Notes from this week's visit. The customer makes radio-control components on its own lines and sells them to kit builders for cars, boats and small robots. It wants a standard-size digital hobby servo, 50,000 a year. Several kit builders will sell it under their own names, so branding must change from batch to batch at the end of the line.

**Fit**
- Host opening is 41 x 20.8 mm, with four 4.3 mm fixings at 49.5 x 10 mm, slotted outwards.
- At most 30 mm below the mounting face. The output tip stands 14.8 mm above it, so existing linkages line up.
- Output takes the usual 25-tooth, 5.9 mm arms. Their nearest linkage hole is 10 mm from the axis.
- A 300 mm lead with a three-way, 2.54 mm receiver plug leaves low, at the output's end. It must survive a 40 N tug.
- No more than 45 g with lead.

**Performance**
- At 6 V: 1.08 N m at stall, and 60° in 0.14 s. It must also run at 5 V. Peak draw is 2.5 A.
- 60° each way from neutral, with hard stops somewhere beyond.
- Play at the arm under 1.5°.
- Steering leans on it for minutes at a third of stall torque, in up to 40 °C. Jammed wheels will stall it outright for a few seconds, again and again.

**Use**
- Rain, spray, mud and puddles.
- Owners replace worn drive parts at home with a small screwdriver.

**Cost**
- Aim for €5.50 at the factory gate, packed. This is the middle of the market, and they won't move on it.

The firm is typical of its trade: board assembly, toolroom, presswork, plastics moulding, die casting, turning and milling, gear cutting, and hand-assembly benches. Its regular suppliers cover springs, rubber, sintered parts, motors, bearings, fasteners, wire, print and plating.

The designer's answer:

## What 1.08 N m does inside a 20 mm case

On a 10 mm arm, stall means 1.08 / 0.010 = 108 N sideways on the spline. The speed target is 71.4 rpm. The 41 x 20.8 mm opening sets the case at 40.5 x 20.3 mm, so the last wheel can be about 17 mm across. Tooth strength, bearing load and sealing all compete for that width.

## Choosing the drive

| Choice | Option | At the brief's limits | Result |
|---|---|---|---|
| Reduction | Worm, about 50% efficient | 6.6 mN m x 201 x 0.5 = 0.66 N m | loses on torque |
| | Three spur meshes, 5.9:1 each | a 17 mm last wheel needs module 0.35; root stress about 125 MPa on the same 7.0 mm face | loses: damp nylon bears 105 |
| | Four spur meshes | module 0.7 at the output, 63 MPa | chosen |
| Output support | Plain bushes, friction 0.15 | (125 + 165) N x 0.15 x 3 mm = 0.13 N m lost | loses 12% of the torque |
| | Two ball bearings | negligible drag | chosen |
| Output gear | Cut brass, same shape | about 12 g against 2.0 g; servo about 52 g with its lead | loses on price, then on mass |
| | Moulded nylon | wheel, stop lug and spline in one shot | chosen |
| Middle of the case | Aluminium | sheds heat, but needs machining | loses on price |
| | Moulded plastic | traps heat | chosen, with a current limit |

The motor is a brushed 16 x 15 mm type. Behind lead, bridge and protection it gives 6.6 mN m at 1.8 A, and it runs at 14,400 rpm against the train's drag. With 82% assumed for the greased train, torque needs at least 1.08 / (0.0066 x 0.82) = 200:1. Speed allows at most 14,400 / 71.4 = 201.7:1. The meshes 10:50, 9:36, 8:28 and 8:23 give 201:1.

## Four meshes on three axes

Motor and potentiometer hang side by side under a deck, with the gears above. The first and third gears share a middle pin. The second turns above the motor, on a short pin carried by a hood over the motor pinion. No fourth gear axis has to fit into the length.

| Mesh | Module | Face, mm | Tooth force at stall | Nominal root stress |
|---|---|---|---|---|
| 10:50 | 0.3 | 1.0 | 4.4 N | – |
| 9:36 | 0.4 | 2.3 | 17 N | 35 MPa |
| 8:28 | 0.5 | 4.0 | 56 N | 59 MPa |
| 8:23 | 0.7 | 7.0 | 134 N | 63 MPa |

For the last mesh, 1.08 / 0.00805 = 134 N, and 134 / (7.0 x 0.7) x a form factor of 2.3 = 63 MPa. The root's notch effect raises the three stresses to 57, 97 and 103 MPa. Damp nylon bears 105 and acetal 65, so only the first gear can use acetal. Faces of 1.9, 3.3 and 5.8 mm would reach 69, 117 and 124 MPa, so 2.3 mm of the depth allowed below the mounting face goes into wider ones.

The middle pin is 1.6 mm thick over a 15.6 mm span. The tangential 134 N alone, taken as a point load, gives 134 x 15.6 / 4 / 0.40 = 1,300 MPa, so the pins are hardened. A tight middle pin would take pliers to pull, so it slips into the deck with 0.02 mm to spare, which adds under 0.1° of play at the arm.

## Holding the output straight

One MR106 bearing sits in the top case. The other sits inside the output gear, on a hollow boss of the deck, which puts their centres 11.6 mm apart. The last mesh pushes on the wheel with 134 / cos 25° = 148 N in all, mostly near the lower bearing.

- Upper: 108 x 16.5 / 11.6 = 154 N from the arm, plus 29 N from the teeth, is 183 N.
- Lower: 46 + 119 = 165 N.

The static rating is 218 N. The potentiometer's shaft rises through the boss into a flatted socket in the gear, so feedback comes straight from the output.

A lug on the gear meets ribs in the top case at 95° each way, inside the potentiometer's 220°. At stall the contact carries 1,080 / 6.1 = 177 N on 1.6 x 2.6 mm, or 43 MPa.

## Keeping puddles out

Beside the output wheel only (20.3 − 17.0) / 2 = 1.7 mm remains on each side. Skirt, groove and inner wall need 0.8 + 0.8 + 0.6 = 2.2 mm. The upper seal therefore lies at z = 23.3, just below the wheel, and a tongue of the top case closes it.

Both seams squeeze a 0.6 mm cord into 0.45 mm, which is 25%. Further rings seal the shaft and the four screw heads, and a grommet seals the lead.

## Pieces and processes

At 50,000 a year, moulds pay for the case, the plastic gears and the grommet.

| Piece | Material | Process | What it asks of the shape |
|---|---|---|---|
| Middle case, top case, bottom cover | PBT-GF30, which hardly swells when wet | injection moulding | draft, and openings along z |
| Output, second and third gears | PA6-GF30 | injection moulding | three pin gates each on the second and third |
| First gear | acetal | injection moulding | both toothings in one mould half |
| Motor pinion | brass C360 | turned, reamed, hobbed | stock 0.3 module |
| Control board | FR4 | etched, placed, reflowed | flat, 35.2 x 15 x 0.8 mm |
| Grommet | nitrile | compression moulding | straight wire holes |
| Label | PET film | die cut | shallow recess in the top |

The label carries the branding and goes on once the case is closed. Motor, potentiometer, bearings, pins, screws, O-rings and the lead with its plug are bought.

## Current, wires and heat

The board lies under the motor, whose tags solder straight into it. One tag is wider, so the motor can't be reversed. Three folded wires reach the potentiometer. The board carries a controller, a 3.3 V regulator, an H-bridge and a resettable fuse (PTC) in the motor's supply.

A third of stall needs 2.2 mN m at the motor: 2.2 / 3.57 mN m per ampere = 0.62 A, and 0.62² x 2.9 = 1.1 W in the winding. At 10 W/m²K the 64 cm² case sheds 1.1 W at 17 K above the air, and near 60 °C a PTC holds some 70% of what it holds when cool. A 0.75 A type would then hold 0.53 A, and a 0.9 A type (0.62 / 0.7) would have no reserve, so the board has a 1.1 A type, which holds 0.77 A.

A stall puts in 1.8² x 2.9 = 9.4 W, which must be cut off, and 1.8 A may not trip this PTC when cool. Once the potentiometer has stood still for 3 s at full drive, the controller therefore cuts the drive to a third, 0.6 A. Stalls in quick succession heat the case, and near 60 °C the PTC trips at 2.2 x 0.7 = 1.5 A, less than a stall draws. The steering would then drop out until it cools, so its trip time when hot has to be worked out against those 3 s.

The grommet is bonded to the lead's wires over 3 x π x 1.2 x 3.2 = 36 mm², and its inner flange bears on the wall.

## Building and reopening it

1. Solder motor, potentiometer and lead to the board on the bench.
2. Screw the potentiometer under the deck. Glue in the motor, with the board clocked on two pegs.
3. Lay in the first gear, both pins, the second gear, the output gear with its bearing, and the third gear, greasing each.
4. Fit the upper seal and the top case, then the cover and four long screws from below.
5. Apply the label, and push the plug's shell over the lead's crimped contacts.

Each bearing's outer ring is pressed into its open seat and its inner ring slides on, so closing the case presses nothing through the balls. To change gears, the owner removes the four screws and lifts the top case. Three gears then lift out. The first is trapped under the hood's boss until its pin is drawn, which fingers can do. The motor stays glued in, with the board soldered to it.

## Check against the brief

| Target | Verdict |
|---|---|
| 50,000 a year | open: every process suits the quantity, but bench time for about 1,000 servos a week has still to be worked out |
| Opening 41 x 20.8 | to be tested with the lead: body 40.5 x 20.3, tilted in lead first, estimated to need 40.9 |
| Fixings, spline, plug | met: 49.5 x 10; 25 teeth at 5.9; 2.54 pitch |
| 30 mm below the face, tip 14.8 above | met: 28.9 and 14.8 |
| 45 g with lead | met: 40 g, or about 42 g with the lead's wires |
| 1.08 N m at 6 V | to be tested: 6.6 mN m x 201 x 0.82 = 1.09, hardly any reserve |
| 60° in 0.14 s | to be tested: calculated 0.14, no reserve |
| 5 V supply | to be tested; slower and weaker than at 6 V |
| 2.5 A peak | met by estimate: 6 V / 3.3 ohm = 1.8 A at stall; a sudden reversal at full speed would draw (6 V + 5.4 V back-EMF) / 3.3 ohm = 3.4 A, so the controller first shorts the motor through the bridge until it stops, which draws nothing from the receiver but slows a reversal slightly |
| 10 mm arm at stall | met for the bearings: 183 N of 218; not shown for the nylon shaft, where the spline's root carries 1,080 / 28.4 = 38 MPa in shear, and bending and notch effect must be added |
| 60° each way, hard stops | met: stops at 95° |
| Play under 1.5° | to be tested: estimated 1.2° |
| A third of stall for minutes at 40 °C | to be tested: a hot case lowers what the PTC holds to an estimated 1.1 x 0.7 = 0.77 A, against 0.62 A needed |
| Repeated stalls | to be tested: with the root's notch effect the last mesh reaches about 124 x 5.8 / 7.0 = 103 MPa against 105, hardly any reserve, the 8:28 mesh 97, and the acetal 57 against 65; these limits don't yet count fatigue or a case near 60 °C |
| Rain, mud, puddles | to be tested: every opening has a seal |
| 300 mm lead, 40 N tug | length met; tug to be tested, bond estimated at 70 N |
| Home repair with a screwdriver | missed in part: four screws free all four gears, the first once its pin is drawn by hand, but the motor is glued in; the buyer must say if a worn motor may mean a new servo |
| Branding by batch | met: the label goes onto the closed servo |
| €5.50 | open: not costed; served by moulded gears and an all-plastic case, but bought parts, moulding, assembly and packing must be added up before release |

The weak spots are the last three meshes and the heat. There is no room for coarser teeth and no slip clutch, so repeated hard stalls or a blow on the arm can strip a gear. The last mesh reaches 103 of the 105 MPa it bears, which leaves nothing for heat or fatigue. Unless the limits for hot, repeated stalls prove to lie above these stresses, and tests bear that out, the gears need a stronger material. If owners must be able to change a worn motor, it needs screws and a plug in place of glue and solder, and the room for them has to be worked out. The model below doesn't have that, and its release waits for the buyer's word. The sealed plastic case has no heat sink, so a long hard push may trip the PTC. If a third of stall does so at 40 °C, the motor needs a heat sink.

design.py (build123d, millimetres) builds the pieces and their assembly, and ends with product, the parts list, where each made piece names the folder of its shop programs. Its other words: bodies: what moves as one, the first standing still; joins: how the copies of a body hold; joints: a tree, each at 0 in the pose drawn; stops: copies that meet at the end of a range; couples: gears, screws, belts and cables; cables: drawn only; order: each copy with the way it comes from, and how far; show: about six seconds of the product at work; yearly: how many are made in a year; spec: the ratings, loads, sizes and flows of such a product; drives: what moves each axis. Part 1 of 2:

FILE: design.py
"""Standard-size digital servo with plastic gears, two ball bearings and a sealed three-piece case."""

from collections import namedtuple
from math import acos, asin, atan2, cos, degrees, pi, radians, sin, tan

from build123d import *


# Case. Its three pieces share one origin, the middle of the base; heights (_Z) count from there.
LENGTH, WIDTH, HEIGHT = 40.5, 20.3, 38.8
CORNER_R, EDGE_R = 1.0, 0.5
LOWER_SEAM_Z, UPPER_SEAM_Z = 3.6, 25.0
SEAM_BEVEL = 0.12
DRAFT = 0.5
TAPER = (UPPER_SEAM_Z - LOWER_SEAM_Z) * tan(radians(DRAFT))  # a side, between the seams
WALL = 1.3
LEAD_IN, BORE_LEAD_IN, INNER_R = 0.3, 0.15, 0.3

# Each seam: a soft O-ring, squeezed by 25% in a groove that is walled on both sides all round. Insets count from the outside
SEAL_CORD, GROOVE_W, GROOVE_DEPTH, GROOVE_R = 0.6, 0.8, 0.45, 1.1
RIM_INSET = 2.2  # the inside of both grooved rims
# Upper seam: the top case's tongue goes down inside the middle case's skirt and shuts the groove at RIM_Z, under the output wheel
RIM_Z, SKIRT_T, TONGUE_PLAY, TOP_WALL = 23.3, 0.8, 0.05, 1.7
# Lower seam: a land outside the groove, and a locating lip inside it
LAND_W, LIP_H, LIP_DRAFT = 0.6, 0.7, 5
LIP_INSET = LAND_W + GROOVE_W
LIP_PLAY = LIP_INSET - WALL

# Top case
BEVEL_X, BEVEL_Z = 17.3, 35.6  # bevel at the output's end
SLOPE_X, SLOPE_Z = 0.5, 35.2  # shoulders towards the label's end
PLATEAU_X, PLATEAU_END_X, PLATEAU_W, PLATEAU_Z = -16.0, -2.2, 18.5, 38.65
FACET_X, PLATEAU_DRAFT, PLATEAU_EDGE_R = -18.7, 2, 0.2
CHANNEL_Z, CHANNEL_R, PAD_X, PAD_R = 38.35, 2.4, -1.1, 1.6  # channel across the top, round the pad over the middle pin
BOSS_FOOT_D, BOSS_TOP_D, BOSS_Z, BOSS_BLEND = 12.8, 10.8, 39.6, 1.0
LABEL_X, LABEL_L, LABEL_W, LABEL_T, LABEL_R, LABEL_PLAY = -9.35, 11.8, 16.8, 0.1, 0.5, 0.15
CEILING_Z = 37.4

# Mounting tabs: the standard servo pattern, four holes at 49.5 x 10
TAB_SPAN, TAB_W, TAB_T, TAB_Z, TAB_R, TAB_EDGE_R = 55.0, 18.0, 2.5, 28.9, 1.5, 0.15
MOUNT_X, MOUNT_Y, MOUNT_D, MOUNT_SLOT, MOUNT_SLOT_R = 49.5, 10.0, 4.3, 2.2, 0.4
TAB_RIB_W, TAB_RIB_H, TAB_RIB_KNEE_X, TAB_RIB_END_X, TAB_ROOT_R = 2.0, 0.7, 22.2, 24.6, 0.3

# Bottom cover and case screws
COVER_DRAFT, COVER_SIDE_BEVEL, COVER_END_BEVEL = 2, 0.9, 1.2  # the end's bevel lets it tilt into a 41 mm opening, lead first
NOTCH_R, NOTCH_Z = 2.0, 1.3  # corner notches for the screw heads
FLOOR_T = 1.2
SCREW_X, SCREW_Y = 17.2, 7.1
SCREW_D, SCREW_L, SCREW_PITCH, SCREW_THREAD_L, HEAD_D, HEAD_H = 1.7, 28.0, 0.5, 10.0, 3.7, 1.2
CLEAR_D, HOLE_WAIST_Z, PILOT_D, PILOT_Z = 1.8, 16.0, 1.4, 32.0
POST_R, SLIM_POST_R, STEP_R, STEP_Z = 1.95, 1.75, 3.0, 2.3  # corner posts, and the cover's steps over its notches
SCREW_SEAL_CORD, SCREW_GLAND_D, SCREW_GLAND_DEPTH = 0.5, 2.95, 0.38

# Gear train, 201:1. Pinions are shifted out and wheels in; shift, addendum, clearance and rise count in modules
# Root stresses are at stall, with one tooth taking all, before a notch effect of 1.63; damp PA6-GF30 bears 105 MPa, and acetal 65.
Mesh = namedtuple("Mesh", "module pinion wheel angle shift addendum")
MESH_1 = Mesh(0.3, 10, 50, 20, 0.4, 1.0)  # a stock hob cuts its pinion
MESH_2 = Mesh(0.4, 9, 36, 25, 0.3, 0.9)  # 17 N, 35 MPa
MESH_3 = Mesh(0.5, 8, 28, 25, 0.28, 0.9)  # 56 N, 59 MPa
MESH_4 = Mesh(0.7, 8, 23, 25, 0.28, 0.9)  # 134 N, 63 MPa
TIP_CLEARANCE, ROOT_RISE = 0.25, 0.4
BACKLASH, TOOTH_BEVEL = 0.04, 0.2  # mm in each mesh: with the bores' play, 1.2 degrees at the spline
GREASE = "silicone grease with PTFE, NLGI 2, 0.3 g"  # on all teeth, pins and thrust faces, in both bearings and on the O-rings
OUTPUT_X = 10.0
MIDDLE_X = OUTPUT_X - MESH_4.module * (MESH_4.pinion + MESH_4.wheel) / 2
MOTOR_X = MIDDLE_X - MESH_1.module * (MESH_1.pinion + MESH_1.wheel) / 2
FACE_1, FACE_2, FACE_3, FACE_4 = 1.0, 2.3, 4.0, 7.0
GEAR_GAP, TIP_GAP = 0.4, 0.2  # between the faces of wheels, and round their tips
END_PLAY = 0.18  # all that the gears on one pin can float: two wheels never come closer than 0.19
DECK_Z, DECK_T, THRUST_H, THRUST_D = 19.7, 1.3, 0.2, 3.6
UNDER_DECK_Z = DECK_Z - DECK_T
GEAR_1_Z = DECK_Z + THRUST_H + END_PLAY / 3
GEAR_2_Z = GEAR_1_Z + FACE_1 + GEAR_GAP
GEAR_3_Z = OUTPUT_Z = GEAR_2_Z + FACE_2 + GEAR_GAP
WHEEL_3_Z = OUTPUT_Z + FACE_4 + GEAR_GAP
TRAIN_TOP_Z = WHEEL_3_Z + FACE_3
HUB_2_D, HOLLOW_D, HOLLOW_H = 9.0, 7.0, 5.4  # the second gear's hub, hollow over the hood
HUB_2_H = WHEEL_3_Z - GEAR_GAP - GEAR_2_Z
DISH_3 = (2.0, 4.4, 0.9)  # coring of the third gear: radii and depth
GATE_R_1, GATE_R_2, GATE_R_3 = 3.0, 4.8, 5.4  # three pin gates on each compound gear
DIMPLE_D, DIMPLE_DEPTH = 1.5, 0.15  # each gate lies in a dimple, so that its stub can't scrape

# Gear pins, captive between blind sockets, and the hood over the motor pinion that carries the short one
PIN_D, LONG_PIN_L, SHORT_PIN_L = 1.6, 18.8, 14.3
GEAR_BORE, PIN_SLIP_D = 1.65, 1.62
PIN_TOP_Z, SOCKET_TOP_Z = 37.4, 37.6
LONG_PIN_Z, SHORT_PIN_Z = PIN_TOP_Z - LONG_PIN_L, PIN_TOP_Z - SHORT_PIN_L
HOOD_D, HOOD_BORE, HOOD_CEILING_Z, HOOD_TOP_Z, HOOD_FRONT = 6.4, 4.66, 22.0, 23.4, 1.0
HOOD_BOSS_D, HOOD_BOSS_FLAT, GEAR_1_SHIFT = 3.6, 1.45, 0.16  # the first gear passes the flat, and then slides into mesh
RIB_T, DECK_RIB_H, ROOF_RIB_H = 1.0, 2.5, 1.5

# Output shaft: the 25-tooth, 5.9 mm spline of standard servo arms
SPLINE_TEETH, SPLINE_D, SPLINE_ROOT_D, SPLINE_L, SPLINE_TOP_Z, SPLINE_BEVEL = 25, 5.9, 5.3, 3.7, 43.7, 0.25
ARM_SCREW_D = 2.2
ARM_SCREW_DEPTH = 8.0
TRAVEL = 95  # each way from neutral to the stops
LUG_R, LUG_W, LUG_H, STOP_T, BUTTRESS_L = 6.9, 2.4, 3.0, 2.0, 3.2  # lug and stops bear the stall torque

BEARING_BORE, BEARING_D, BEARING_W = 6.0, 10.0, 2.5
RING_T, CAGE_DEPTH = 0.5, 0.15
BEARING_PRESS = 0.02  # each outer ring, pressed home against a shoulder while its seat is still open
BEARING_SLIP = 0.02  # each inner ring slides on, so that nothing is pressed through the balls
OUTPUT_FLOAT = 0.12  # under the lower bearing: the closed case doesn't clamp the bearings
UPPER_BEARING_Z, SEAT_D, SEAT_Z, COLLAR_D = 35.7, 12.2, 35.8, 6.65
SHAFT_SEAL_CORD, SHAFT_GLAND_D, SHAFT_GLAND_H, SHAFT_HOLE_D = 0.7, 7.12, 0.85, 6.25
SHAFT_GLAND_Z = UPPER_BEARING_Z + BEARING_W + SHAFT_GLAND_H

# Motor and its cradle
MOTOR_D, MOTOR_L, MOTOR_CAP_L, MOTOR_BOSS_D, MOTOR_BOSS_H = 16.0, 15.0, 1.5, 4.6, 1.0
MOTOR_SHAFT_D, MOTOR_SHAFT_L, ROTOR_PLAY = 1.5, 3.25, 0.1
ARMATURE_D, ARMATURE_L, ARMATURE_Z, WINDING_D, WINDING_L, COMMUTATOR_D = 11.0, 7.0, -6.3, 8.5, 10.0, 3.0
TAG_Y, TAG_T, TAG_L = 5.6, 0.3, 1.6
MINUS_TAG_W, PLUS_TAG_W = 1.0, 1.6  # the wide tag fits only its own hole, so the motor can't be wired backwards
PINION_L, PINION_BORE, PINION_BEVEL = 2.0, 1.48, 0.15
CRADLE_BORE, CRADLE_D, CRADLE_H, CRADLE_FRONT, CRADLE_R = 16.1, 18.3, 8.0, 5.3, 0.6

# Potentiometer, its pocket and its screw
POT_W, POT_H, POT_PILOT_D, POT_PILOT_H, POT_PLAY = 11.0, 4.5, 4.0, 1.5, 0.1
POT_SHAFT_D, POT_SHAFT_L, POT_FLATS, POT_FLAT_L = 3.0, 12.0, 1.8, 4.0
SOCKET_PLAY, SOCKET_DEPTH = 0.03, 3.9  # the socket's draft closes on the flats, so the feedback has no play
POT_LUG_X, POT_LUG_PITCH, POT_LUG_L = 4.3, 2.5, 2.0
POT_KEY_PITCH, POT_KEY_H, POT_BORE = 6.0, 2.5, 3.3
POT_SCREW_X, POT_BOSS_D, POT_PILOT_HOLE = 2.85, 3.6, 1.35
POT_BOSS_H = POT_H - 0.15  # short, so that the screw's head clamps the body
POT_SCREW_D, POT_SCREW_L, POT_SCREW_PITCH, POT_HEAD_D, POT_HEAD_H = 1.7, 4.0, 0.5, 5.2, 1.0

# Control board
BOARD_L, BOARD_W, BOARD_T, BOARD_NOTCH_R = 35.2, 15.0, 0.8, 2.15
BOARD_TOP_Z = UNDER_DECK_Z - MOTOR_L
BOARD_Z = BOARD_TOP_Z - BOARD_T
BOARD_BOSS_HOLE, MINUS_TAG_HOLE, PLUS_TAG_HOLE, POT_WIRE_HOLE, LEAD_WIRE_HOLE = 5.0, 1.3, 1.9, 0.6, 0.8
POT_PAD_X, LEAD_PAD_X, LEAD_PAD_PITCH = 12.3, 15.0, 1.7
LEDGE_X, LEDGE_Y, LEDGE_FOOT = OUTPUT_X - POT_KEY_PITCH / 2, 5.9, 1.6  # two ledges bear on the board
PEG_Y, PEG_D, PEG_SLOT = 7.15, 1.0, 1.2  # their pegs clock the board, and the motor with it, and take what pull is left
REST_X, REST_Y = 14.4, 6.7  # two rests on the cover's steps, under the lead's end of the board
REST_Z = BOARD_Z + 0.04  # they spring the board against the ledges, too lightly to hold the seam open

# Lead, grommet and plug (three-way receiver plug, 2.54 mm pitch, for 0.64 mm pins)
# Strain relief: the grommet is bonded to each wire along its length (36 mm2, 70 N), and its inner flange bears on the wall.
LEAD_L, LEAD_Z, WIRE_D, WIRE_BEND_R = 300.0, 4.8, 1.2, 3.8
POT_WIRE_D, POT_WIRE_BEND_R, POT_LOOP_X = 0.6, 2.0, 2.0  # 32 mm long, so that the board is wired outside the case
GROMMET_W, GROMMET_H, GROMMET_R, GROMMET_SQUEEZE, INNER_FLANGE, OUTER_FLANGE = 6.4, 2.4, 0.8, 0.25, 1.0, 0.6
GROMMET_NECK, GROMMET_NOSE, GROMMET_HEEL = WALL + 0.1, 0.5, 1.3  # its lengths in, outside and inside the wall
GROMMET_X = LENGTH / 2 - TAPER - WALL / 2
PLUG_L, PLUG_W, PLUG_T, PLUG_PITCH = 14.0, 7.9, 2.6, 2.54
LEAD_BEND_R, LEAD_BEND, LEAD_RUN, LEAD_TAIL, COIL_TURNS = 5.2, 110, 26.5, 14.0, 3

# Ratings at 6 V
VOLTS, MOTOR_OHMS, STALL_NM, SPEED_DEG_S, MASS_G = 6, 2.9, 1.08, 60 / 0.14, 40
SHORTEST_ARM = 10.0

BOTTOM = (Align.CENTER, Align.CENTER, Align.MIN)
TOP = (Align.CENTER, Align.CENTER, Align.MAX)
CORNERS = [(sx, sy) for sx in (1, -1) for sy in (1, -1)]


def level(z, x=0.0):
    return Plane.XY.offset(z).shift_origin((x, 0, z))


def outline(z, inset=0.0, radius=CORNER_R):
    """The case in plan, drawn in by inset."""
    with BuildSketch(level(z)) as plan:
        RectangleRounded(LENGTH - 2 * inset, WIDTH - 2 * inset, radius)
    return plan.sketch


def room(z, inset, post):
    """A room of the case in plan, with a post round each corner screw."""
    reach = 5.0
    with BuildSketch(level(z)) as plan:
        Rectangle(LENGTH - 2 * inset, WIDTH - 2 * inset)
        with GridLocations(2 * (SCREW_X + reach), 2 * (SCREW_Y + reach), 2, 2):
            RectangleRounded(2 * (post + reach), 2 * (post + reach), post, mode=Mode.SUBTRACT)
    return plan.sketch


def pocket(plan, depth):
    """A drafted pocket from a plan, up (depth > 0) or down, rounded at its floor."""
    with BuildPart() as solid:
        extrude(plan, depth, taper=DRAFT)
        fillet(solid.edges().group_by(Axis.Z)[-1 if depth > 0 else 0], INNER_R)
    return solid.part


def groove(z, inset):
    """A seal's groove, whose outer wall is drawn in by inset."""
    with BuildSketch(level(z)) as plan:
        add(outline(0, inset, GROOVE_R + GROOVE_W))
        add(outline(0, inset + GROOVE_W, GROOVE_R), mode=Mode.SUBTRACT)
    return plan.sketch


def lip():
    """The cover's locating lip: a length on each side but the lead's, which ends at the middle case's corner posts."""
    with BuildSketch(level(LOWER_SEAM_Z)) as plan:
        add(room(0, TAPER + LIP_INSET, POST_R + LIP_PLAY))
        with Locations((TAPER + RIM_INSET, 0)):
            Rectangle(LENGTH, WIDTH - 2 * (TAPER + RIM_INSET), mode=Mode.SUBTRACT)
    return plan.sketch


def screw_holes(z, d):
    with BuildSketch(level(z)) as plan:
        with GridLocations(2 * SCREW_X, 2 * SCREW_Y, 2, 2):
            Circle(d / 2)
    return plan.sketch


def turned(points, x=0.0):
    """A solid of revolution about an upright axis at x, from (radius, z) points."""
    with BuildPart() as solid:
        with BuildSketch(Plane.XZ):
            Polygon(*[(x + r, z) for r, z in points], align=None)
        revolve(axis=Axis((x, 0, 0), (0, 0, 1)))
    return solid.part


def polar(r, angle):
    return r * cos(angle), r * sin(angle)


def tip_radius(mesh, teeth, shift):
    return mesh.module * (teeth / 2 + mesh.addendum + shift)


def pinion_tip(mesh):
    return tip_radius(mesh, mesh.pinion, mesh.shift)


def wheel_tip(mesh):
    return tip_radius(mesh, mesh.wheel, -mesh.shift)


def gear_outline(z, mesh, teeth, shift, first):
    """Involute teeth with fully rounded roots; the first tooth points to `first` degrees."""
    alpha, pitch = radians(mesh.angle), 2 * pi / teeth
    base, tip = mesh.module * teeth / 2 * cos(alpha), tip_radius(mesh, teeth, shift)
    root = tip - (2 * mesh.addendum + TIP_CLEARANCE) * mesh.module
    foot = max(base, root + ROOT_RISE * mesh.module)

    def half_angle(r):
        roll = acos(min(base / r, 1))
        return (pi / 2 + 2 * shift * tan(alpha) - BACKLASH / mesh.module / 2) / teeth + tan(alpha) - alpha - tan(roll) + roll

    radii = [foot + (tip - foot) * f for f in (0, 0.1, 0.35, 0.65, 1)]
    with BuildSketch(level(z)) as plan:
        with BuildLine():
            for k in range(teeth):
                at, half = radians(first) + k * pitch, half_angle(foot)
                for side in (-1, 1):
                    Spline([polar(r, at + side * half_angle(r)) for r in radii])
                ThreePointArc(polar(tip, at - half_angle(tip)), polar(tip, at), polar(tip, at + half_angle(tip)))
                ThreePointArc(polar(foot, at + half), polar(root, at + pitch / 2), polar(foot, at + pitch - half))
        make_face()
    return plan.sketch


def pinion(z, mesh, toward):
    """A mesh's pinion, with a tooth toward its wheel."""
    return gear_outline(z, mesh, mesh.pinion, mesh.shift, toward)


def wheel(z, mesh, toward):
    """A mesh's wheel, with a gap toward its pinion."""
    return gear_outline(z, mesh, mesh.wheel, -mesh.shift, toward + 180 / mesh.wheel)


def dish(inner, outer, depth, z, way):
    """A ring-shaped coring with drafted sides, from z up (way 1) or down (way -1)."""
    lean = depth * tan(radians(COVER_DRAFT))
    solid = turned([(inner, z), (outer, z), (outer - lean, z + way * depth), (inner + lean, z + way * depth)])
    return solid.fillet(INNER_R, solid.edges().group_by(Axis.Z)[-1 if way > 0 else 0])


def tip_bevel(tip, z, way, size=TOOTH_BEVEL):
    """What a lead-in takes off the ends of teeth that face up (way 1) or down (way -1) at z."""
    return turned([(tip - size, z), (tip + size, z), (tip + size, z - 2 * way * size)])


def dimples(radius, z, way, count=3):
    """A dimple for each pin gate, in a face at z that looks up (way 1) or down (way -1)."""
    with BuildPart() as solid:
        with BuildSketch(level(z)):
            with PolarLocations(radius, count):
                Circle(DIMPLE_D / 2)
        extrude(amount=-way * DIMPLE_DEPTH)
    return solid.part


def bore(d, z, depth, x=0.0, lead_in=BORE_LEAD_IN):
    """A hole from z, up (depth > 0) or down, with a lead-in at its mouth."""
    step = lead_in if depth > 0 else -lead_in
    return turned([(0, z), (d / 2 + lead_in, z), (d / 2, z + step), (d / 2, z + depth), (0, z + depth)], x)


def top_profile(wall, z):
    """The top case from the side: shoulder slope, a flat at z, and the bevel; drawn in by wall."""
    end = LENGTH / 2 + 1
    slope, bevel = (HEIGHT - SLOPE_Z) / (SLOPE_X + LENGTH / 2), (HEIGHT - BEVEL_Z) / (LENGTH / 2 - BEVEL_X)
    slope_z, bevel_z = HEIGHT - wall * (1 + slope**2) ** 0.5, HEIGHT - wall * (1 + bevel**2) ** 0.5
    with BuildSketch(Plane.XZ) as side:
        Polygon((-end, RIM_Z), (end, RIM_Z), (end, bevel_z - bevel * (end - BEVEL_X)),
                (BEVEL_X + (bevel_z - z) / bevel, z), (SLOPE_X - (slope_z - z) / slope, z),
                (-end, slope_z - slope * (end + SLOPE_X)), align=None)
    return side.sketch


def plateau(wall, top_z, foot_z, end_x):
    """The label's plateau with its steep facet, drawn in by wall."""
    run = (PLATEAU_X - FACET_X) / (PLATEAU_Z - SLOPE_Z)
    with BuildPart() as solid:
        for z in (foot_z, top_z):
            x = PLATEAU_X - run * (PLATEAU_Z - z) + wall * (1 + run**2) ** 0.5
            lean = (PLATEAU_Z - z) * tan(radians(PLATEAU_DRAFT))
            with BuildSketch(level(z, x)):
                Rectangle(end_x + lean - x, PLATEAU_W + 2 * (lean - wall), align=(Align.MIN, Align.CENTER))
        loft(ruled=True)
    return solid.part


def headroom(wall, z):
    """All that lies a wall or more under the top case's roof, up to z."""
    with BuildPart() as solid:
        extrude(top_profile(wall, z), WIDTH / 2, both=True)
        add(plateau(wall, z, WHEEL_3_Z, SLOPE_X + 3))
    return solid.part


def make_top_case():
    with BuildPart() as gear_room:
        extrude(room(RIM_Z, TOP_WALL, SLIM_POST_R), HEIGHT - RIM_Z, taper=DRAFT)
        with BuildSketch(level(RIM_Z, OUTPUT_X)):  # walls and posts are hollowed a little for the output wheel
            Circle(wheel_tip(MESH_4) + TIP_GAP)
        extrude(amount=WHEEL_3_Z - RIM_Z, taper=DRAFT)
        add(headroom(WALL, CEILING_Z), mode=Mode.INTERSECT)
    with BuildPart() as label_plateau:
        add(plateau(0, PLATEAU_Z, SLOPE_Z, PLATEAU_END_X))
        fillet([e for e in label_plateau.edges() if SLOPE_Z + 0.1 < e.center().Z and e.center().X < PLATEAU_END_X - 1], PLATEAU_EDGE_R)
        with BuildSketch(level(PLATEAU_Z)):
            SlotCenterPoint((PLATEAU_END_X, 0), (PAD_X, 0), 2 * PAD_R)
        extrude(amount=CEILING_Z - PLATEAU_Z)
    with BuildPart() as tabs:
        with BuildSketch(level(TAB_Z)):
            RectangleRounded(TAB_SPAN, TAB_W, TAB_R)
        extrude(amount=TAB_T, taper=2 * DRAFT)
        with BuildSketch(level(TAB_Z)):
            with GridLocations(MOUNT_X, MOUNT_Y, 2, 2):
                Circle(MOUNT_D / 2)
            with GridLocations(TAB_SPAN, MOUNT_Y, 2, 2):
                Rectangle(TAB_SPAN - MOUNT_X, MOUNT_SLOT)
        extrude(amount=TAB_T, mode=Mode.SUBTRACT)
        upright = tabs.edges().filter_by_position(Axis.Z, TAB_Z + 1, TAB_Z + TAB_T - 1)
        fillet([e for e in upright if abs(e.center().X) > TAB_SPAN / 2 - 0.1 and abs(e.center().Y) < TAB_W / 2 - TAB_R - 0.5], MOUNT_SLOT_R)
        fillet(tabs.edges().group_by(Axis.Z)[-1], TAB_EDGE_R)
        with BuildSketch(Plane.XZ.shift_origin((0, 0, TAB_Z + TAB_T))):
            Trapezoid(2 * TAB_RIB_END_X, TAB_RIB_H, degrees(atan2(TAB_RIB_H, TAB_RIB_END_X - TAB_RIB_KNEE_X)), align=(Align.CENTER, Align.MIN))
        extrude(amount=TAB_RIB_W / 2, both=True)
        for z, half_width in ((TAB_Z + TAB_T, TAB_W / 2 - 2 * TAB_EDGE_R), (TAB_Z + TAB_T + TAB_RIB_H, TAB_RIB_W / 2)):  # blends into the end walls
            span = LENGTH - 2 * (z + TAB_ROOT_R - TAB_Z) * tan(radians(2 * DRAFT)) + 2 * TAB_ROOT_R
            with BuildSketch(Plane.XZ.shift_origin((0, 0, z))):
                Rectangle(span, TAB_ROOT_R, align=(Align.CENTER, Align.MIN))
                with Locations((span / 2, TAB_ROOT_R), (-span / 2, TAB_ROOT_R)):
                    Circle(TAB_ROOT_R, mode=Mode.SUBTRACT)
            extrude(amount=half_width, both=True)

    with BuildPart() as case:
        # skin
        extrude(outline(TAB_Z), HEIGHT - TAB_Z + 1, taper=DRAFT)
        extrude(top_profile(0, HEIGHT), WIDTH, both=True, mode=Mode.INTERSECT)
        fillet([e for e in case.edges() if e.bounding_box().min.Z > TAB_Z + TAB_T], EDGE_R)
        extrude(outline(UPPER_SEAM_Z), TAB_Z - UPPER_SEAM_Z)
        chamfer(case.edges().group_by(Axis.Z)[0], SEAM_BEVEL)
        with BuildSketch(level(HEIGHT, PAD_X)):  # the flat runs on between the shoulders, as far as the channel
            Rectangle(2 * (SLOPE_X - PAD_X), PLATEAU_W, align=(Align.MIN, Align.CENTER))
        extrude(amount=CHANNEL_Z - HEIGHT)
        with BuildSketch(level(CHANNEL_Z, PAD_X)):
            Rectangle(LENGTH, 2 * WIDTH, align=(Align.MAX, Align.CENTER))
            Circle(CHANNEL_R)
        extrude(amount=1, mode=Mode.SUBTRACT)
        add(label_plateau.part)
        with BuildSketch(level(PLATEAU_Z, LABEL_X)):
            RectangleRounded(LABEL_L + 2 * LABEL_PLAY, LABEL_W + 2 * LABEL_PLAY, LABEL_R)
        extrude(amount=-LABEL_T, mode=Mode.SUBTRACT)
        with Locations((OUTPUT_X, 0, HEIGHT)):
            Cone(BOSS_FOOT_D / 2, BOSS_TOP_D / 2, BOSS_Z - HEIGHT, align=BOTTOM)
        fillet([e for e in case.edges().filter_by(GeomType.CIRCLE) if e.is_closed and e.radius > SPLINE_D / 2], BOSS_BLEND)
        add(tabs.part)

        # tongue and gear room; bearing seat and pin bosses, tied by a rib
        extrude(outline(UPPER_SEAM_Z, SKIRT_T + TONGUE_PLAY, GROOVE_R + GROOVE_W - TONGUE_PLAY), RIM_Z - UPPER_SEAM_Z, taper=DRAFT)
        add(gear_room.part, mode=Mode.SUBTRACT)
        with BuildSketch(level(CEILING_Z, OUTPUT_X)):
            Circle(SEAT_D / 2)
        extrude(amount=SEAT_Z - CEILING_Z, taper=2 * DRAFT)
        pin_bosses = ((MIDDLE_X, TRAIN_TOP_Z + END_PLAY / 3), (MOTOR_X, TRAIN_TOP_Z + END_PLAY / 2))
        for x, boss_z in pin_bosses:
            with BuildSketch(level(CEILING_Z, x)):
                Circle(THRUST_D / 2)
            extrude(amount=boss_z - CEILING_Z, taper=2 * DRAFT)
        with BuildSketch(level(CEILING_Z, MOTOR_X)):
            Rectangle(OUTPUT_X - MOTOR_X, RIB_T, align=(Align.MIN, Align.CENTER))
        extrude(amount=-ROOF_RIB_H, taper=2 * DRAFT)

        # two stops for the output gear's lug, each a rib with a buttress behind it
        stop_z, stop_r = WHEEL_3_Z, BEARING_D / 2 + LEAD_IN
        lean = (CEILING_Z - OUTPUT_Z - FACE_4 - LUG_H) * tan(radians(DRAFT))
        for side in (1, -1):
            behind = (Align.MIN, Align.MIN if side > 0 else Align.MAX)
            with BuildSketch(level(CEILING_Z, OUTPUT_X)):
                with Locations(Rotation(0, 0, side * TRAVEL) * Pos(stop_r, side * (LUG_W / 2 - lean))):
                    Rectangle(WIDTH / 2 - WALL / 2 - stop_r, STOP_T, align=behind)
                    Rectangle(STOP_T, BUTTRESS_L, align=behind)
            extrude(amount=stop_z - CEILING_Z, taper=DRAFT)

        # seat, shoulder for the outer ring, seal gland and shaft hole
        seat_r, shoulder_z = (BEARING_D - BEARING_PRESS) / 2, UPPER_BEARING_Z + BEARING_W
        add(turned([(0, SEAT_Z), (seat_r + LEAD_IN, SEAT_Z), (seat_r, SEAT_Z + LEAD_IN), (seat_r, shoulder_z),
                    (seat_r - RING_T, shoulder_z), (seat_r - RING_T, shoulder_z + CAGE_DEPTH),
                    (SHAFT_GLAND_D / 2, shoulder_z + CAGE_DEPTH), (SHAFT_GLAND_D / 2, SHAFT_GLAND_Z),
                    (SHAFT_HOLE_D / 2, SHAFT_GLAND_Z), (SHAFT_HOLE_D / 2, BOSS_Z), (0, BOSS_Z)], OUTPUT_X), mode=Mode.SUBTRACT)
        for x, boss_z in pin_bosses:
            add(bore(PIN_SLIP_D, boss_z, SOCKET_TOP_Z - boss_z, x, LEAD_IN), mode=Mode.SUBTRACT)
        with GridLocations(2 * SCREW_X, 2 * SCREW_Y, 2, 2):
            add(bore(PILOT_D, RIM_Z, PILOT_Z - RIM_Z), mode=Mode.SUBTRACT)
    return case.part


def grommet_section(x, grow, z=0.0):
    """The grommet across the lead, flat below at z and rounded above."""
    with BuildSketch(Plane.YZ.offset(x).shift_origin((x, 0, z))) as section:
        Rectangle(GROMMET_W + 2 * grow, GROMMET_H + grow, align=(Align.CENTER, Align.MIN))
        fillet(section.vertices().group_by(Axis.Y)[-1], GROMMET_R + grow)
    return section.sketch


def make_middle_case():
    with BuildPart() as cradle:
        with BuildSketch(level(UNDER_DECK_Z, MOTOR_X)):
            Circle(CRADLE_D / 2)
            with Locations((CRADLE_FRONT, 0)):
                Rectangle(LENGTH / 2, WIDTH, align=(Align.MAX, Align.CENTER))
        extrude(amount=-CRADLE_H, taper=DRAFT)
        extrude(outline(LOWER_SEAM_Z, WALL / 2), UPPER_SEAM_Z, mode=Mode.INTERSECT)
    with BuildPart() as motor_room:
        with Locations((MOTOR_X, 0, UNDER_DECK_Z)):
            Cone(CRADLE_BORE / 2 + CRADLE_H * tan(radians(DRAFT)), CRADLE_BORE / 2, CRADLE_H, align=TOP)
        fillet(motor_room.edges().group_by(Axis.Z)[-1], CRADLE_R)
    with BuildPart() as shoulder:  # for the lower bearing's inner ring, cut back where the first wheel passes
        with BuildSketch(level(DECK_Z, OUTPUT_X)):
            Circle(BEARING_BORE / 2 + RING_T)
            with Locations((-BEARING_BORE / 2 + RING_T, 0)):
                Rectangle(BEARING_D, BEARING_D, align=(Align.MAX, Align.CENTER), mode=Mode.SUBTRACT)
        extrude(amount=OUTPUT_Z - OUTPUT_FLOAT - DECK_Z, taper=DRAFT)

    with BuildPart() as case:
        extrude(outline(UPPER_SEAM_Z), LOWER_SEAM_Z - UPPER_SEAM_Z, taper=DRAFT)
        chamfer(case.edges().group_by(Axis.Z)[0], SEAM_BEVEL)

        # upper rim: skirt with a lead-in for the tongue, seal groove, and the gear room inside the groove's inner wall
        extrude(groove(UPPER_SEAM_Z, SKIRT_T), RIM_Z - GROOVE_DEPTH - UPPER_SEAM_Z, taper=DRAFT, mode=Mode.SUBTRACT)
        extrude(outline(UPPER_SEAM_Z, SKIRT_T + GROOVE_W / 2, GROOVE_R), RIM_Z - UPPER_SEAM_Z, mode=Mode.SUBTRACT)
        chamfer(case.faces().sort_by(Axis.Z)[-1].inner_wires()[0].edges(), LEAD_IN)
        add(pocket(room(RIM_Z, RIM_INSET, POST_R), DECK_Z - RIM_Z), mode=Mode.SUBTRACT)

        # room under the deck, and the notch for the grommet
        add(pocket(room(LOWER_SEAM_Z, TAPER + WALL, POST_R), UNDER_DECK_Z - LOWER_SEAM_Z), mode=Mode.SUBTRACT)
        extrude(grommet_section(GROMMET_X, 0, LOWER_SEAM_Z), WALL, both=True, mode=Mode.SUBTRACT)

        # motor cradle
        add(cradle.part)
        add(motor_room.part, mode=Mode.SUBTRACT)

        # ribs that key the potentiometer, ledges over the board with their pegs, and the boss for the potentiometer's screw
        keys, foot_z = (LEDGE_X, LEDGE_X + POT_KEY_PITCH), LOWER_SEAM_Z + LIP_H + 2 * LIP_PLAY
        for start, xs, depth in (((POT_W + POT_PLAY) / 2, keys, POT_KEY_H), (LEDGE_Y, keys[:1], UNDER_DECK_Z - foot_z)):
            span = WIDTH / 2 - WALL / 2 - start
            with BuildSketch(level(UNDER_DECK_Z)):
                with Locations([(x, sy * (start + span / 2)) for x in xs for sy in (1, -1)]):
                    Rectangle(WALL, span)
            extrude(amount=-depth, taper=DRAFT)
        with Locations([(LEDGE_X, sy * (PEG_Y + PEG_D / 2 - LEDGE_FOOT / 2), foot_z) for sy in (1, -1)]):  # inside the cover's lip
            Box(RIB_T, LEDGE_FOOT, foot_z - BOARD_TOP_Z, align=TOP)
        with Locations([(LEDGE_X, sy * PEG_Y, BOARD_TOP_Z) for sy in (1, -1)]):
            Cone(PEG_D / 2 - 0.1, PEG_D / 2 - 0.02, BOARD_T, align=TOP)
        with BuildSketch(level(UNDER_DECK_Z, POT_SCREW_X)):
            Circle(POT_BOSS_D / 2)
            with Locations((OUTPUT_X - POT_SCREW_X, 0)):
                Rectangle(POT_W + POT_PLAY, POT_W, mode=Mode.SUBTRACT)
        extrude(amount=-POT_BOSS_H, taper=DRAFT)
        add(bore(POT_PILOT_HOLE, UNDER_DECK_Z - POT_BOSS_H, POT_BOSS_H + 0.5, POT_SCREW_X), mode=Mode.SUBTRACT)
        with BuildSketch(level(UNDER_DECK_Z, MIDDLE_X)):
            Rectangle(POT_SCREW_X - MIDDLE_X - POT_PILOT_HOLE, 2 * RIB_T, align=(Align.MIN, Align.CENTER))
        extrude(amount=-RIB_T, taper=2 * DRAFT)

        # hollow boss for the lower bearing, braced by ribs
        seat_r, top_z = (BEARING_BORE - BEARING_SLIP) / 2, OUTPUT_Z - OUTPUT_FLOAT + BEARING_W
        add(turned([(0, DECK_Z), (seat_r, DECK_Z), (seat_r, top_z - LEAD_IN), (seat_r - LEAD_IN, top_z), (0, top_z)], OUTPUT_X))
        add(shoulder.part)
        with BuildSketch(level(DECK_Z, OUTPUT_X)):
            Rectangle(RIB_T, WIDTH - 2 * WALL)
            Rectangle(LENGTH / 2 - WALL - OUTPUT_X, RIB_T, align=(Align.MIN, Align.CENTER))
        extrude(amount=DECK_RIB_H, taper=2 * DRAFT)
        with Locations((OUTPUT_X, 0, UNDER_DECK_Z)):
            Cone(POT_BORE / 2 + 0.08, POT_BORE / 2, top_z - UNDER_DECK_Z, align=BOTTOM, mode=Mode.SUBTRACT)
        add(bore(POT_PILOT_D + POT_PLAY, UNDER_DECK_Z, POT_PILOT_H + POT_PLAY, OUTPUT_X, LEAD_IN), mode=Mode.SUBTRACT)

        # thrust pad of the middle pin, and the hood that is open towards the first gear
        boss_z = GEAR_2_Z + HOLLOW_H - END_PLAY / 2
        with Locations((MIDDLE_X, 0, DECK_Z)):
            Cylinder(THRUST_D / 2, THRUST_H, align=BOTTOM)
        with BuildSketch(level(DECK_Z, MOTOR_X)):
            Circle(HOOD_D / 2)
            with Locations((HOOD_FRONT, 0)):
                Rectangle(HOOD_D, HOOD_D, align=(Align.MIN, Align.CENTER), mode=Mode.SUBTRACT)
        extrude(amount=HOOD_TOP_Z - DECK_Z, taper=DRAFT)
        with BuildSketch(level(HOOD_CEILING_Z, MOTOR_X)):
            Circle(HOOD_BOSS_D / 2)
            with Locations((HOOD_BOSS_FLAT, 0)):
                Rectangle(HOOD_D, HOOD_D, align=(Align.MIN, Align.CENTER), mode=Mode.SUBTRACT)
        extrude(amount=boss_z - HOOD_CEILING_Z, taper=DRAFT)
        with Locations((MOTOR_X, 0, UNDER_DECK_Z)):
            Cone(HOOD_BORE / 2, HOOD_BORE / 2 - 0.04, HOOD_CEILING_Z - UNDER_DECK_Z, align=BOTTOM, mode=Mode.SUBTRACT)
        add(bore(PIN_SLIP_D, DECK_Z + THRUST_H, LONG_PIN_Z - DECK_Z - THRUST_H, MIDDLE_X), mode=Mode.SUBTRACT)  # fingers can draw this pin, to free the first gear
        add(bore(PIN_D, boss_z, SHORT_PIN_Z - boss_z, MOTOR_X), mode=Mode.SUBTRACT)

        # screw holes, drafted both ways from where their core pins meet
        low, high = ((CLEAR_D / 2 + abs(z - HOLE_WAIST_Z) * tan(radians(DRAFT)), z) for z in (LOWER_SEAM_Z, RIM_Z))
        with GridLocations(2 * SCREW_X, 2 * SCREW_Y, 2, 2):
            add(turned([(0, LOWER_SEAM_Z), low, (CLEAR_D / 2, HOLE_WAIST_Z), high, (0, RIM_Z)]), mode=Mode.SUBTRACT)
    return case.part


def make_bottom_cover():
    with BuildPart() as cover:
        extrude(outline(LOWER_SEAM_Z, TAPER, CORNER_R - TAPER), -LOWER_SEAM_Z, taper=COVER_DRAFT)
        with BuildSketch():
            Rectangle(LENGTH, WIDTH)
            add(room(0, 0, NOTCH_R), mode=Mode.SUBTRACT)
        extrude(amount=NOTCH_Z, mode=Mode.SUBTRACT)
        for along, across, bevel in ((Axis.X, Axis.Y, COVER_SIDE_BEVEL), (Axis.Y, Axis.X, COVER_END_BEVEL)):
            edges = cover.edges().group_by(Axis.Z)[0].filter_by(along).sort_by(across)
            chamfer([edges[0], edges[-1]], bevel)
        add(dimples(0, 0, -1, 1), mode=Mode.SUBTRACT)

        # rim with seal groove and lip; tray with a step in each corner, and two rests for the board
        extrude(groove(LOWER_SEAM_Z, TAPER + LAND_W), -GROOVE_DEPTH, taper=DRAFT, mode=Mode.SUBTRACT)
        extrude(lip(), LIP_H, taper=LIP_DRAFT)
        extrude(room(STEP_Z, TAPER + RIM_INSET, POST_R), LOWER_SEAM_Z - STEP_Z, mode=Mode.SUBTRACT)
        add(pocket(room(STEP_Z, TAPER + RIM_INSET, STEP_R), FLOOR_T - STEP_Z), mode=Mode.SUBTRACT)
        with Locations([(REST_X, sy * REST_Y, STEP_Z) for sy in (1, -1)]):
            Box(SCREW_X - REST_X - CLEAR_D, RIB_T, REST_Z - STEP_Z, align=(Align.MIN, Align.CENTER, Align.MIN))

        # screw holes, with a gland for the ring under each head
        extrude(screw_holes(NOTCH_Z, CLEAR_D), LOWER_SEAM_Z, mode=Mode.SUBTRACT)
        extrude(screw_holes(NOTCH_Z, SCREW_GLAND_D), SCREW_GLAND_DEPTH, mode=Mode.SUBTRACT)
    return cover.part


def make_label():
    with BuildPart() as label:
        with BuildSketch():
            RectangleRounded(LABEL_L, LABEL_W, LABEL_R)
        extrude(amount=LABEL_T)
    return label.part


def make_first_gear():
    height = GEAR_3_Z - END_PLAY / 3 - GEAR_1_Z
    with BuildPart() as gear:
        extrude(wheel(0, MESH_1, 180), FACE_1)
        extrude(pinion(FACE_1, MESH_2, 180), height - FACE_1)
        add(tip_bevel(pinion_tip(MESH_2), height, 1), mode=Mode.SUBTRACT)
        add(dimples(GATE_R_1, 0, -1), mode=Mode.SUBTRACT)
        add(bore(GEAR_BORE, 0, height), mode=Mode.SUBTRACT)
    return gear.part


def make_second_gear():
    height = TRAIN_TOP_Z - GEAR_2_Z
    with BuildPart() as gear:
        extrude(wheel(0, MESH_2, 0), FACE_2)
        with BuildSketch(level(FACE_2)):
            Circle(HUB_2_D / 2)
        extrude(amount=HUB_2_H - FACE_2, taper=2 * DRAFT)
        fillet([e for e in gear.edges() if e.is_closed], INNER_R)
        extrude(pinion(HUB_2_H, MESH_3, 0), height - HUB_2_H)
        add(tip_bevel(pinion_tip(MESH_3), height, 1), mode=Mode.SUBTRACT)
        add(dimples(GATE_R_2, 0, -1), mode=Mode.SUBTRACT)
        with BuildSketch():
            Circle(HOLLOW_D / 2)
        extrude(amount=HOLLOW_H, taper=2 * DRAFT, mode=Mode.SUBTRACT)
        fillet(gear.edges().filter_by_position(Axis.Z, HOLLOW_H - 0.01, HOLLOW_H + 0.01), INNER_R)
        add(bore(GEAR_BORE, HOLLOW_H, height - HOLLOW_H), mode=Mode.SUBTRACT)
    return gear.part


def make_third_gear():
    wheel_z, height = WHEEL_3_Z - GEAR_3_Z, TRAIN_TOP_Z - GEAR_3_Z
    with BuildPart() as gear:
        extrude(pinion(0, MESH_4, 0), wheel_z)
        extrude(wheel(wheel_z, MESH_3, 180), FACE_3)
        add(tip_bevel(pinion_tip(MESH_4), 0, -1), mode=Mode.SUBTRACT)
        add(dish(*DISH_3, height, -1), mode=Mode.SUBTRACT)
        add(dimples(GATE_R_3, height, 1), mode=Mode.SUBTRACT)
        add(bore(GEAR_BORE, 0, height), mode=Mode.SUBTRACT)
    return gear.part


def flatted(z, play, grow=0.0):
    """The potentiometer shaft's end, or its socket."""
    with BuildSketch(level(z)) as section:
        Circle(POT_SHAFT_D / 2 + 2 * play + grow)
        Rectangle(2 * POT_SHAFT_D, POT_FLATS + play + 2 * grow, mode=Mode.INTERSECT)
    return section.sketch


def make_output_gear():
    top, shoulder = SPLINE_TOP_Z - OUTPUT_Z, UPPER_BEARING_Z - OUTPUT_Z
    spline_z, shaft_r, pitch = top - SPLINE_L, (BEARING_BORE - BEARING_SLIP) / 2, 2 * pi / SPLINE_TEETH
    with BuildPart() as gear:
        with BuildSketch(level(spline_z)):
            tooth = ((SPLINE_ROOT_D, -0.42), (SPLINE_D, -0.14), (SPLINE_D, 0.14), (SPLINE_ROOT_D, 0.42))
            Polygon(*[polar(d / 2, (k + part) * pitch) for k in range(SPLINE_TEETH) for d, part in tooth], align=None)
        extrude(amount=SPLINE_L, taper=DRAFT)
        add(tip_bevel(SPLINE_D / 2, top, 1, SPLINE_BEVEL), mode=Mode.SUBTRACT)

        # shaft with the upper bearing's seat and collar, wheel and stop lug
        add(turned([(0, FACE_4), (COLLAR_D / 2 + 0.035, FACE_4), (COLLAR_D / 2, shoulder), (shaft_r, shoulder),
                    (shaft_r, shoulder + BEARING_W), (shaft_r - 0.02, spline_z), (0, spline_z)]))
        extrude(wheel(0, MESH_4, 180), FACE_4)
        add(tip_bevel(wheel_tip(MESH_4), FACE_4, 1), mode=Mode.SUBTRACT)
        with BuildSketch(level(FACE_4)):
            Rectangle(LUG_R, LUG_W, align=(Align.MIN, Align.CENTER))
        extrude(amount=LUG_H)

        # seat for the lower bearing, and the potentiometer's socket with its lead-in
        seat_d, relief_z = BEARING_D - BEARING_PRESS, BEARING_W + LEAD_IN
        add(bore(seat_d, 0, BEARING_W, lead_in=LEAD_IN), mode=Mode.SUBTRACT)
        Cylinder(seat_d / 2 - RING_T, relief_z, align=BOTTOM, mode=Mode.SUBTRACT)
        extrude(flatted(relief_z, SOCKET_PLAY), SOCKET_DEPTH, taper=DRAFT, mode=Mode.SUBTRACT)
        extrude(flatted(relief_z, SOCKET_PLAY, LEAD_IN), 1.5 * LEAD_IN, taper=45, mode=Mode.SUBTRACT)
        add(bore(ARM_SCREW_D, top, -ARM_SCREW_DEPTH, lead_in=0.1), mode=Mode.SUBTRACT)
    return gear.part


def make_motor_pinion():
    with BuildPart() as gear:
        extrude(pinion(0, MESH_1, 0), PINION_L)
        add(tip_bevel(pinion_tip(MESH_1), PINION_L, 1, PINION_BEVEL), mode=Mode.SUBTRACT)
        add(bore(PINION_BORE, PINION_L, -PINION_L, lead_in=PINION_BEVEL), mode=Mode.SUBTRACT)
    return gear.part


def wire_holes(x, z):
    """A hole for each wire of the split ribbon, so that the rubber closes all round it."""
    with BuildSketch(Plane.YZ.offset(x).shift_origin((x, 0, z))) as section:
        with GridLocations(LEAD_PAD_PITCH, 1, 3, 1):
            Circle(WIRE_D / 2)
    return section.sketch


def make_grommet():
    neck = GROMMET_NECK / 2
    with BuildPart() as grommet:
        extrude(grommet_section(-neck, INNER_FLANGE), GROMMET_HEEL, dir=(-1, 0, 0))
        extrude(grommet_section(0, GROMMET_SQUEEZE), neck, both=True)
        extrude(grommet_section(neck, OUTER_FLANGE), GROMMET_NOSE, dir=(1, 0, 0))
        fillet([e for e in grommet.edges().group_by(Axis.X)[-1] if e.center().Z > 0.1], INNER_R)
        extrude(wire_holes(0, LEAD_Z - LOWER_SEAM_Z), neck + GROMMET_HEEL, both=True, mode=Mode.SUBTRACT)
    return grommet.part


def board_outline():
    with BuildSketch() as plan:
        add(room(0, 0, BOARD_NOTCH_R))
        Rectangle(BOARD_L, BOARD_W, mode=Mode.INTERSECT)
        with Locations((MOTOR_X, 0)):
            Circle(BOARD_BOSS_HOLE / 2, mode=Mode.SUBTRACT)
        for side in (1, -1):
            SlotCenterPoint((LEDGE_X, side * WIDTH / 2), (LEDGE_X, side * PEG_Y), PEG_SLOT, mode=Mode.SUBTRACT)
    return plan.sketch


def make_control_board():
    with BuildPart() as board:
        extrude(board_outline(), BOARD_T)
        for y, d in ((-TAG_Y, MINUS_TAG_HOLE), (TAG_Y, PLUS_TAG_HOLE)):
            with Locations((MOTOR_X, y)):
                Hole(d / 2)
        with Locations([(POT_PAD_X, k * POT_LUG_PITCH) for k in (-1, 0, 1)]):
            Hole(POT_WIRE_HOLE / 2)
        with Locations([(LEAD_PAD_X, k * LEAD_PAD_PITCH) for k in (-1, 0, 1)]):
            Hole(LEAD_WIRE_HOLE / 2)
    return board.part


# Bought pieces
def make_motor_can():
    with BuildPart() as can:
        Cylinder(MOTOR_D / 2, MOTOR_L - MOTOR_CAP_L, align=TOP)
        fillet(can.edges().group_by(Axis.Z)[-1], 0.7)
        Cylinder(MOTOR_D / 2 - 0.3, MOTOR_L, align=TOP)
        Cylinder(MOTOR_BOSS_D / 2, MOTOR_BOSS_H, align=BOTTOM)
        chamfer(can.edges().group_by(Axis.Z)[-1], LEAD_IN)
        with Locations((0, 0, -MOTOR_L)):
            Cylinder(MOTOR_BOSS_D / 2, MOTOR_BOSS_H, align=TOP)
            for y, width in ((-TAG_Y, MINUS_TAG_W), (TAG_Y, PLUS_TAG_W)):
                with Locations((0, y)):
                    Box(width, TAG_T, TAG_L, align=TOP)
        Hole(MOTOR_SHAFT_D / 2 + 0.02)
        with Locations((0, 0, -MOTOR_BOSS_H)):  # room between the magnets
            Cylinder(ARMATURE_D / 2 + 0.25, MOTOR_L - MOTOR_BOSS_H - MOTOR_CAP_L, align=TOP, mode=Mode.SUBTRACT)
    return can.part


def make_motor_rotor():
    with BuildPart() as rotor:
        with Locations((0, 0, MOTOR_SHAFT_L)):
            Cylinder(MOTOR_SHAFT_D / 2, MOTOR_SHAFT_L + MOTOR_L + MOTOR_BOSS_H, align=TOP)
        chamfer(rotor.edges().group_by(Axis.Z)[-1], 0.15)
        with BuildSketch(level(ARMATURE_Z)):  # three-pole iron core
            Circle(ARMATURE_D / 2)
            with PolarLocations(ARMATURE_D / 2, 3):
                Rectangle(ARMATURE_D / 2, 1.4, mode=Mode.SUBTRACT)
        extrude(amount=ARMATURE_L / 2, both=True)
        with Locations((0, 0, ARMATURE_Z)):
            Cylinder(WINDING_D / 2, WINDING_L)
            Cylinder(COMMUTATOR_D / 2, MOTOR_L - MOTOR_CAP_L + ARMATURE_Z - ROTOR_PLAY, align=TOP)
    return rotor.part


def make_potentiometer_body():
    with BuildPart() as body:
        with BuildSketch():
            RectangleRounded(POT_W, POT_W, 0.8)
        extrude(amount=-POT_H)
        Cylinder(POT_PILOT_D / 2, POT_PILOT_H, align=BOTTOM)
        with Locations([(POT_LUG_X, k * POT_LUG_PITCH, -POT_H) for k in (-1, 0, 1)]):
            Box(TAG_T, 1.0, POT_LUG_L, align=TOP)
        with Locations((0, 0, POT_PILOT_H)):
            Cylinder(POT_SHAFT_D / 2 + 0.02, POT_H, align=TOP, mode=Mode.SUBTRACT)
    return body.part


def make_potentiometer_shaft():
    foot, flat_z = POT_PILOT_H - POT_H + POT_PLAY, POT_SHAFT_L - POT_FLAT_L
    with BuildPart() as shaft:
        with Locations((0, 0, foot)):
            Cylinder(POT_SHAFT_D / 2, flat_z - foot, align=BOTTOM)
        extrude(flatted(flat_z, 0), POT_FLAT_L)
        chamfer(shaft.edges().group_by(Axis.Z)[-1], LEAD_IN)
    return shaft.part


def make_inner_ring():
    with BuildPart() as ring:
        Cylinder(BEARING_BORE / 2 + RING_T, BEARING_W, align=BOTTOM)
        Hole(BEARING_BORE / 2)
        chamfer(ring.edges().filter_by(GeomType.CIRCLE).sort_by(SortBy.RADIUS)[:2], 0.1)
    return ring.part


def make_outer_ring():
    with BuildPart() as ring:
        Cylinder(BEARING_D / 2, BEARING_W, align=BOTTOM)
        chamfer(ring.edges().filter_by(GeomType.CIRCLE), 0.1)
        with Locations((0, 0, 0), (0, 0, BEARING_W)):
            Cylinder(BEARING_D / 2 - RING_T, 2 * CAGE_DEPTH, mode=Mode.SUBTRACT)
        Hole(BEARING_BORE / 2 + RING_T + 0.03)
    return ring.part


def make_pin(length):
    with BuildPart() as pin:
        Cylinder(PIN_D / 2, length, align=BOTTOM)
        chamfer(pin.edges().filter_by(GeomType.CIRCLE), 0.15)
    return pin.part


def make_screw(d, length, head_d, head_h):
    with BuildPart() as screw:
        Cylinder(head_d / 2, head_h, align=BOTTOM)
        fillet(screw.edges().group_by(Axis.Z)[-1], 0.6 * head_h)
        Cylinder(d / 2, length, align=TOP)
        chamfer(screw.edges().group_by(Axis.Z)[0], d / 4)
        with BuildSketch(level(head_h)):
            Rectangle(1.1 * d, 0.3 * d)
            Rectangle(0.3 * d, 1.1 * d)
        extrude(amount=-0.75 * head_h, taper=8, mode=Mode.SUBTRACT)
    return screw.part


def make_o_ring(d, cord):
    with BuildPart() as ring:
        Torus((d + cord) / 2, cord / 2)
    return ring.part


def make_case_seal(inset):
    """An O-ring as it lies, drawn round the inner wall of its groove."""
    path = outline(0, inset + GROOVE_W - SEAL_CORD / 2, GROOVE_R + SEAL_CORD / 2).wire()
    with BuildPart() as ring:
        with BuildSketch(Plane(path @ 0, z_dir=path % 0)):
            Circle(SEAL_CORD / 2)
        sweep(path=path)
    return ring.part


def make_plug():
    """The wires enter at y = 0, the sockets open at y = PLUG_L."""
    with BuildPart() as plug:
        Box(PLUG_W, PLUG_L, PLUG_T, align=(Align.CENTER, Align.MIN, Align.CENTER))
        chamfer(plug.edges().filter_by(Axis.Y).group_by(Axis.Z)[-1], 0.5)  # keys it in the receiver
        for y, size, depth in ((0, 1.6, -3.0), (PLUG_L, 0.9, 6.0)):
            with BuildSketch(Plane.XZ.offset(-y)):
                with GridLocations(PLUG_PITCH, 1, 3, 1):
                    Rectangle(size, size)
            extrude(amount=depth, mode=Mode.SUBTRACT)
        with BuildSketch(level(PLUG_T / 2)):
            with Locations([(k * PLUG_PITCH, PLUG_L / 2) for k in (-1, 0, 1)]):
                Rectangle(1.3, 3.5)
        extrude(amount=-0.4, mode=Mode.SUBTRACT)
    return plug.part


LEAD_ENTRY_X, LEAD_EXIT_X = GROMMET_X - GROMMET_NECK / 2 - GROMMET_HEEL, GROMMET_X + GROMMET_NECK / 2 + GROMMET_NOSE
COIL_ANGLE = 360 * COIL_TURNS + 90 - LEAD_BEND

COIL_R = (LEAD_L - radians(LEAD_BEND) * LEAD_BEND_R - LEAD_RUN - LEAD_TAIL) / radians(COIL_ANGLE)
BEND_CENTRE = Vector(LEAD_EXIT_X, LEAD_BEND_R)
COIL_CENTRE = BEND_CENTRE + Vector(LEAD_RUN, COIL_R - LEAD_BEND_R).rotate(Axis.Z, LEAD_BEND)
PLUG_AT = COIL_CENTRE + Vector(COIL_R, LEAD_TAIL, PLUG_T / 2)


def lead_wire(k):
    """The way of one wire of the ribbon (k = -1, 0, 1), from its pad on the board to its contact in the plug."""
    def on_arc(centre, r, heading, z, pitch=WIRE_D):
        way = Vector(1, 0).rotate(Axis.Z, heading)
        return centre + Vector(way.Y, -way.X) * (r - k * pitch) + Vector(0, 0, z), way

    ahead, steps = Vector(1, 0), 8 * COIL_TURNS
    dip = asin((LEAD_ENTRY_X - LEAD_PAD_X) / WIRE_BEND_R)
    way = [(Vector(LEAD_PAD_X, k * LEAD_PAD_PITCH, LEAD_Z - WIRE_BEND_R * (1 - cos(dip))), Vector(cos(dip), 0, sin(dip))),
           (Vector(LEAD_ENTRY_X, k * LEAD_PAD_PITCH, LEAD_Z), ahead)]
    way += [on_arc(BEND_CENTRE, LEAD_BEND_R, LEAD_BEND * f, LEAD_Z, LEAD_PAD_PITCH + f * (WIRE_D - LEAD_PAD_PITCH)) for f in (0, 0.5, 1)]
    way += [on_arc(COIL_CENTRE, COIL_R, LEAD_BEND + COIL_ANGLE * i / steps, LEAD_Z + (PLUG_T / 2 - LEAD_Z) * i / steps) for i in range(steps + 1)]
    way += [(PLUG_AT + Vector(-k * PLUG_PITCH, y), Vector(0, 1)) for y in (0, 3)]
    return [["case", list(at), list(heading)] for at, heading in way]


def pot_wire(k):
    """From a lug of the potentiometer, folded once towards the motor, and down into its hole in the board."""
    r, lug_x, lug_z = POT_WIRE_BEND_R, OUTPUT_X + POT_LUG_X, UNDER_DECK_Z - POT_H - POT_LUG_L
    down, back, ahead = [0, 0, -1], [-1, 0, 0], [1, 0, 0]
    way = [(lug_x, lug_z, down), (lug_x - r, lug_z - r, back), (POT_LOOP_X, lug_z - r, back), (POT_LOOP_X - r, lug_z - 2 * r, down),
           (POT_LOOP_X, lug_z - 3 * r, ahead), (POT_PAD_X - r, lug_z - 3 * r, ahead), (POT_PAD_X, lug_z - 4 * r, down), (POT_PAD_X, BOARD_TOP_Z, down)]
    return [["case", [x, k * POT_LUG_PITCH, z], heading] for x, z, heading in way]
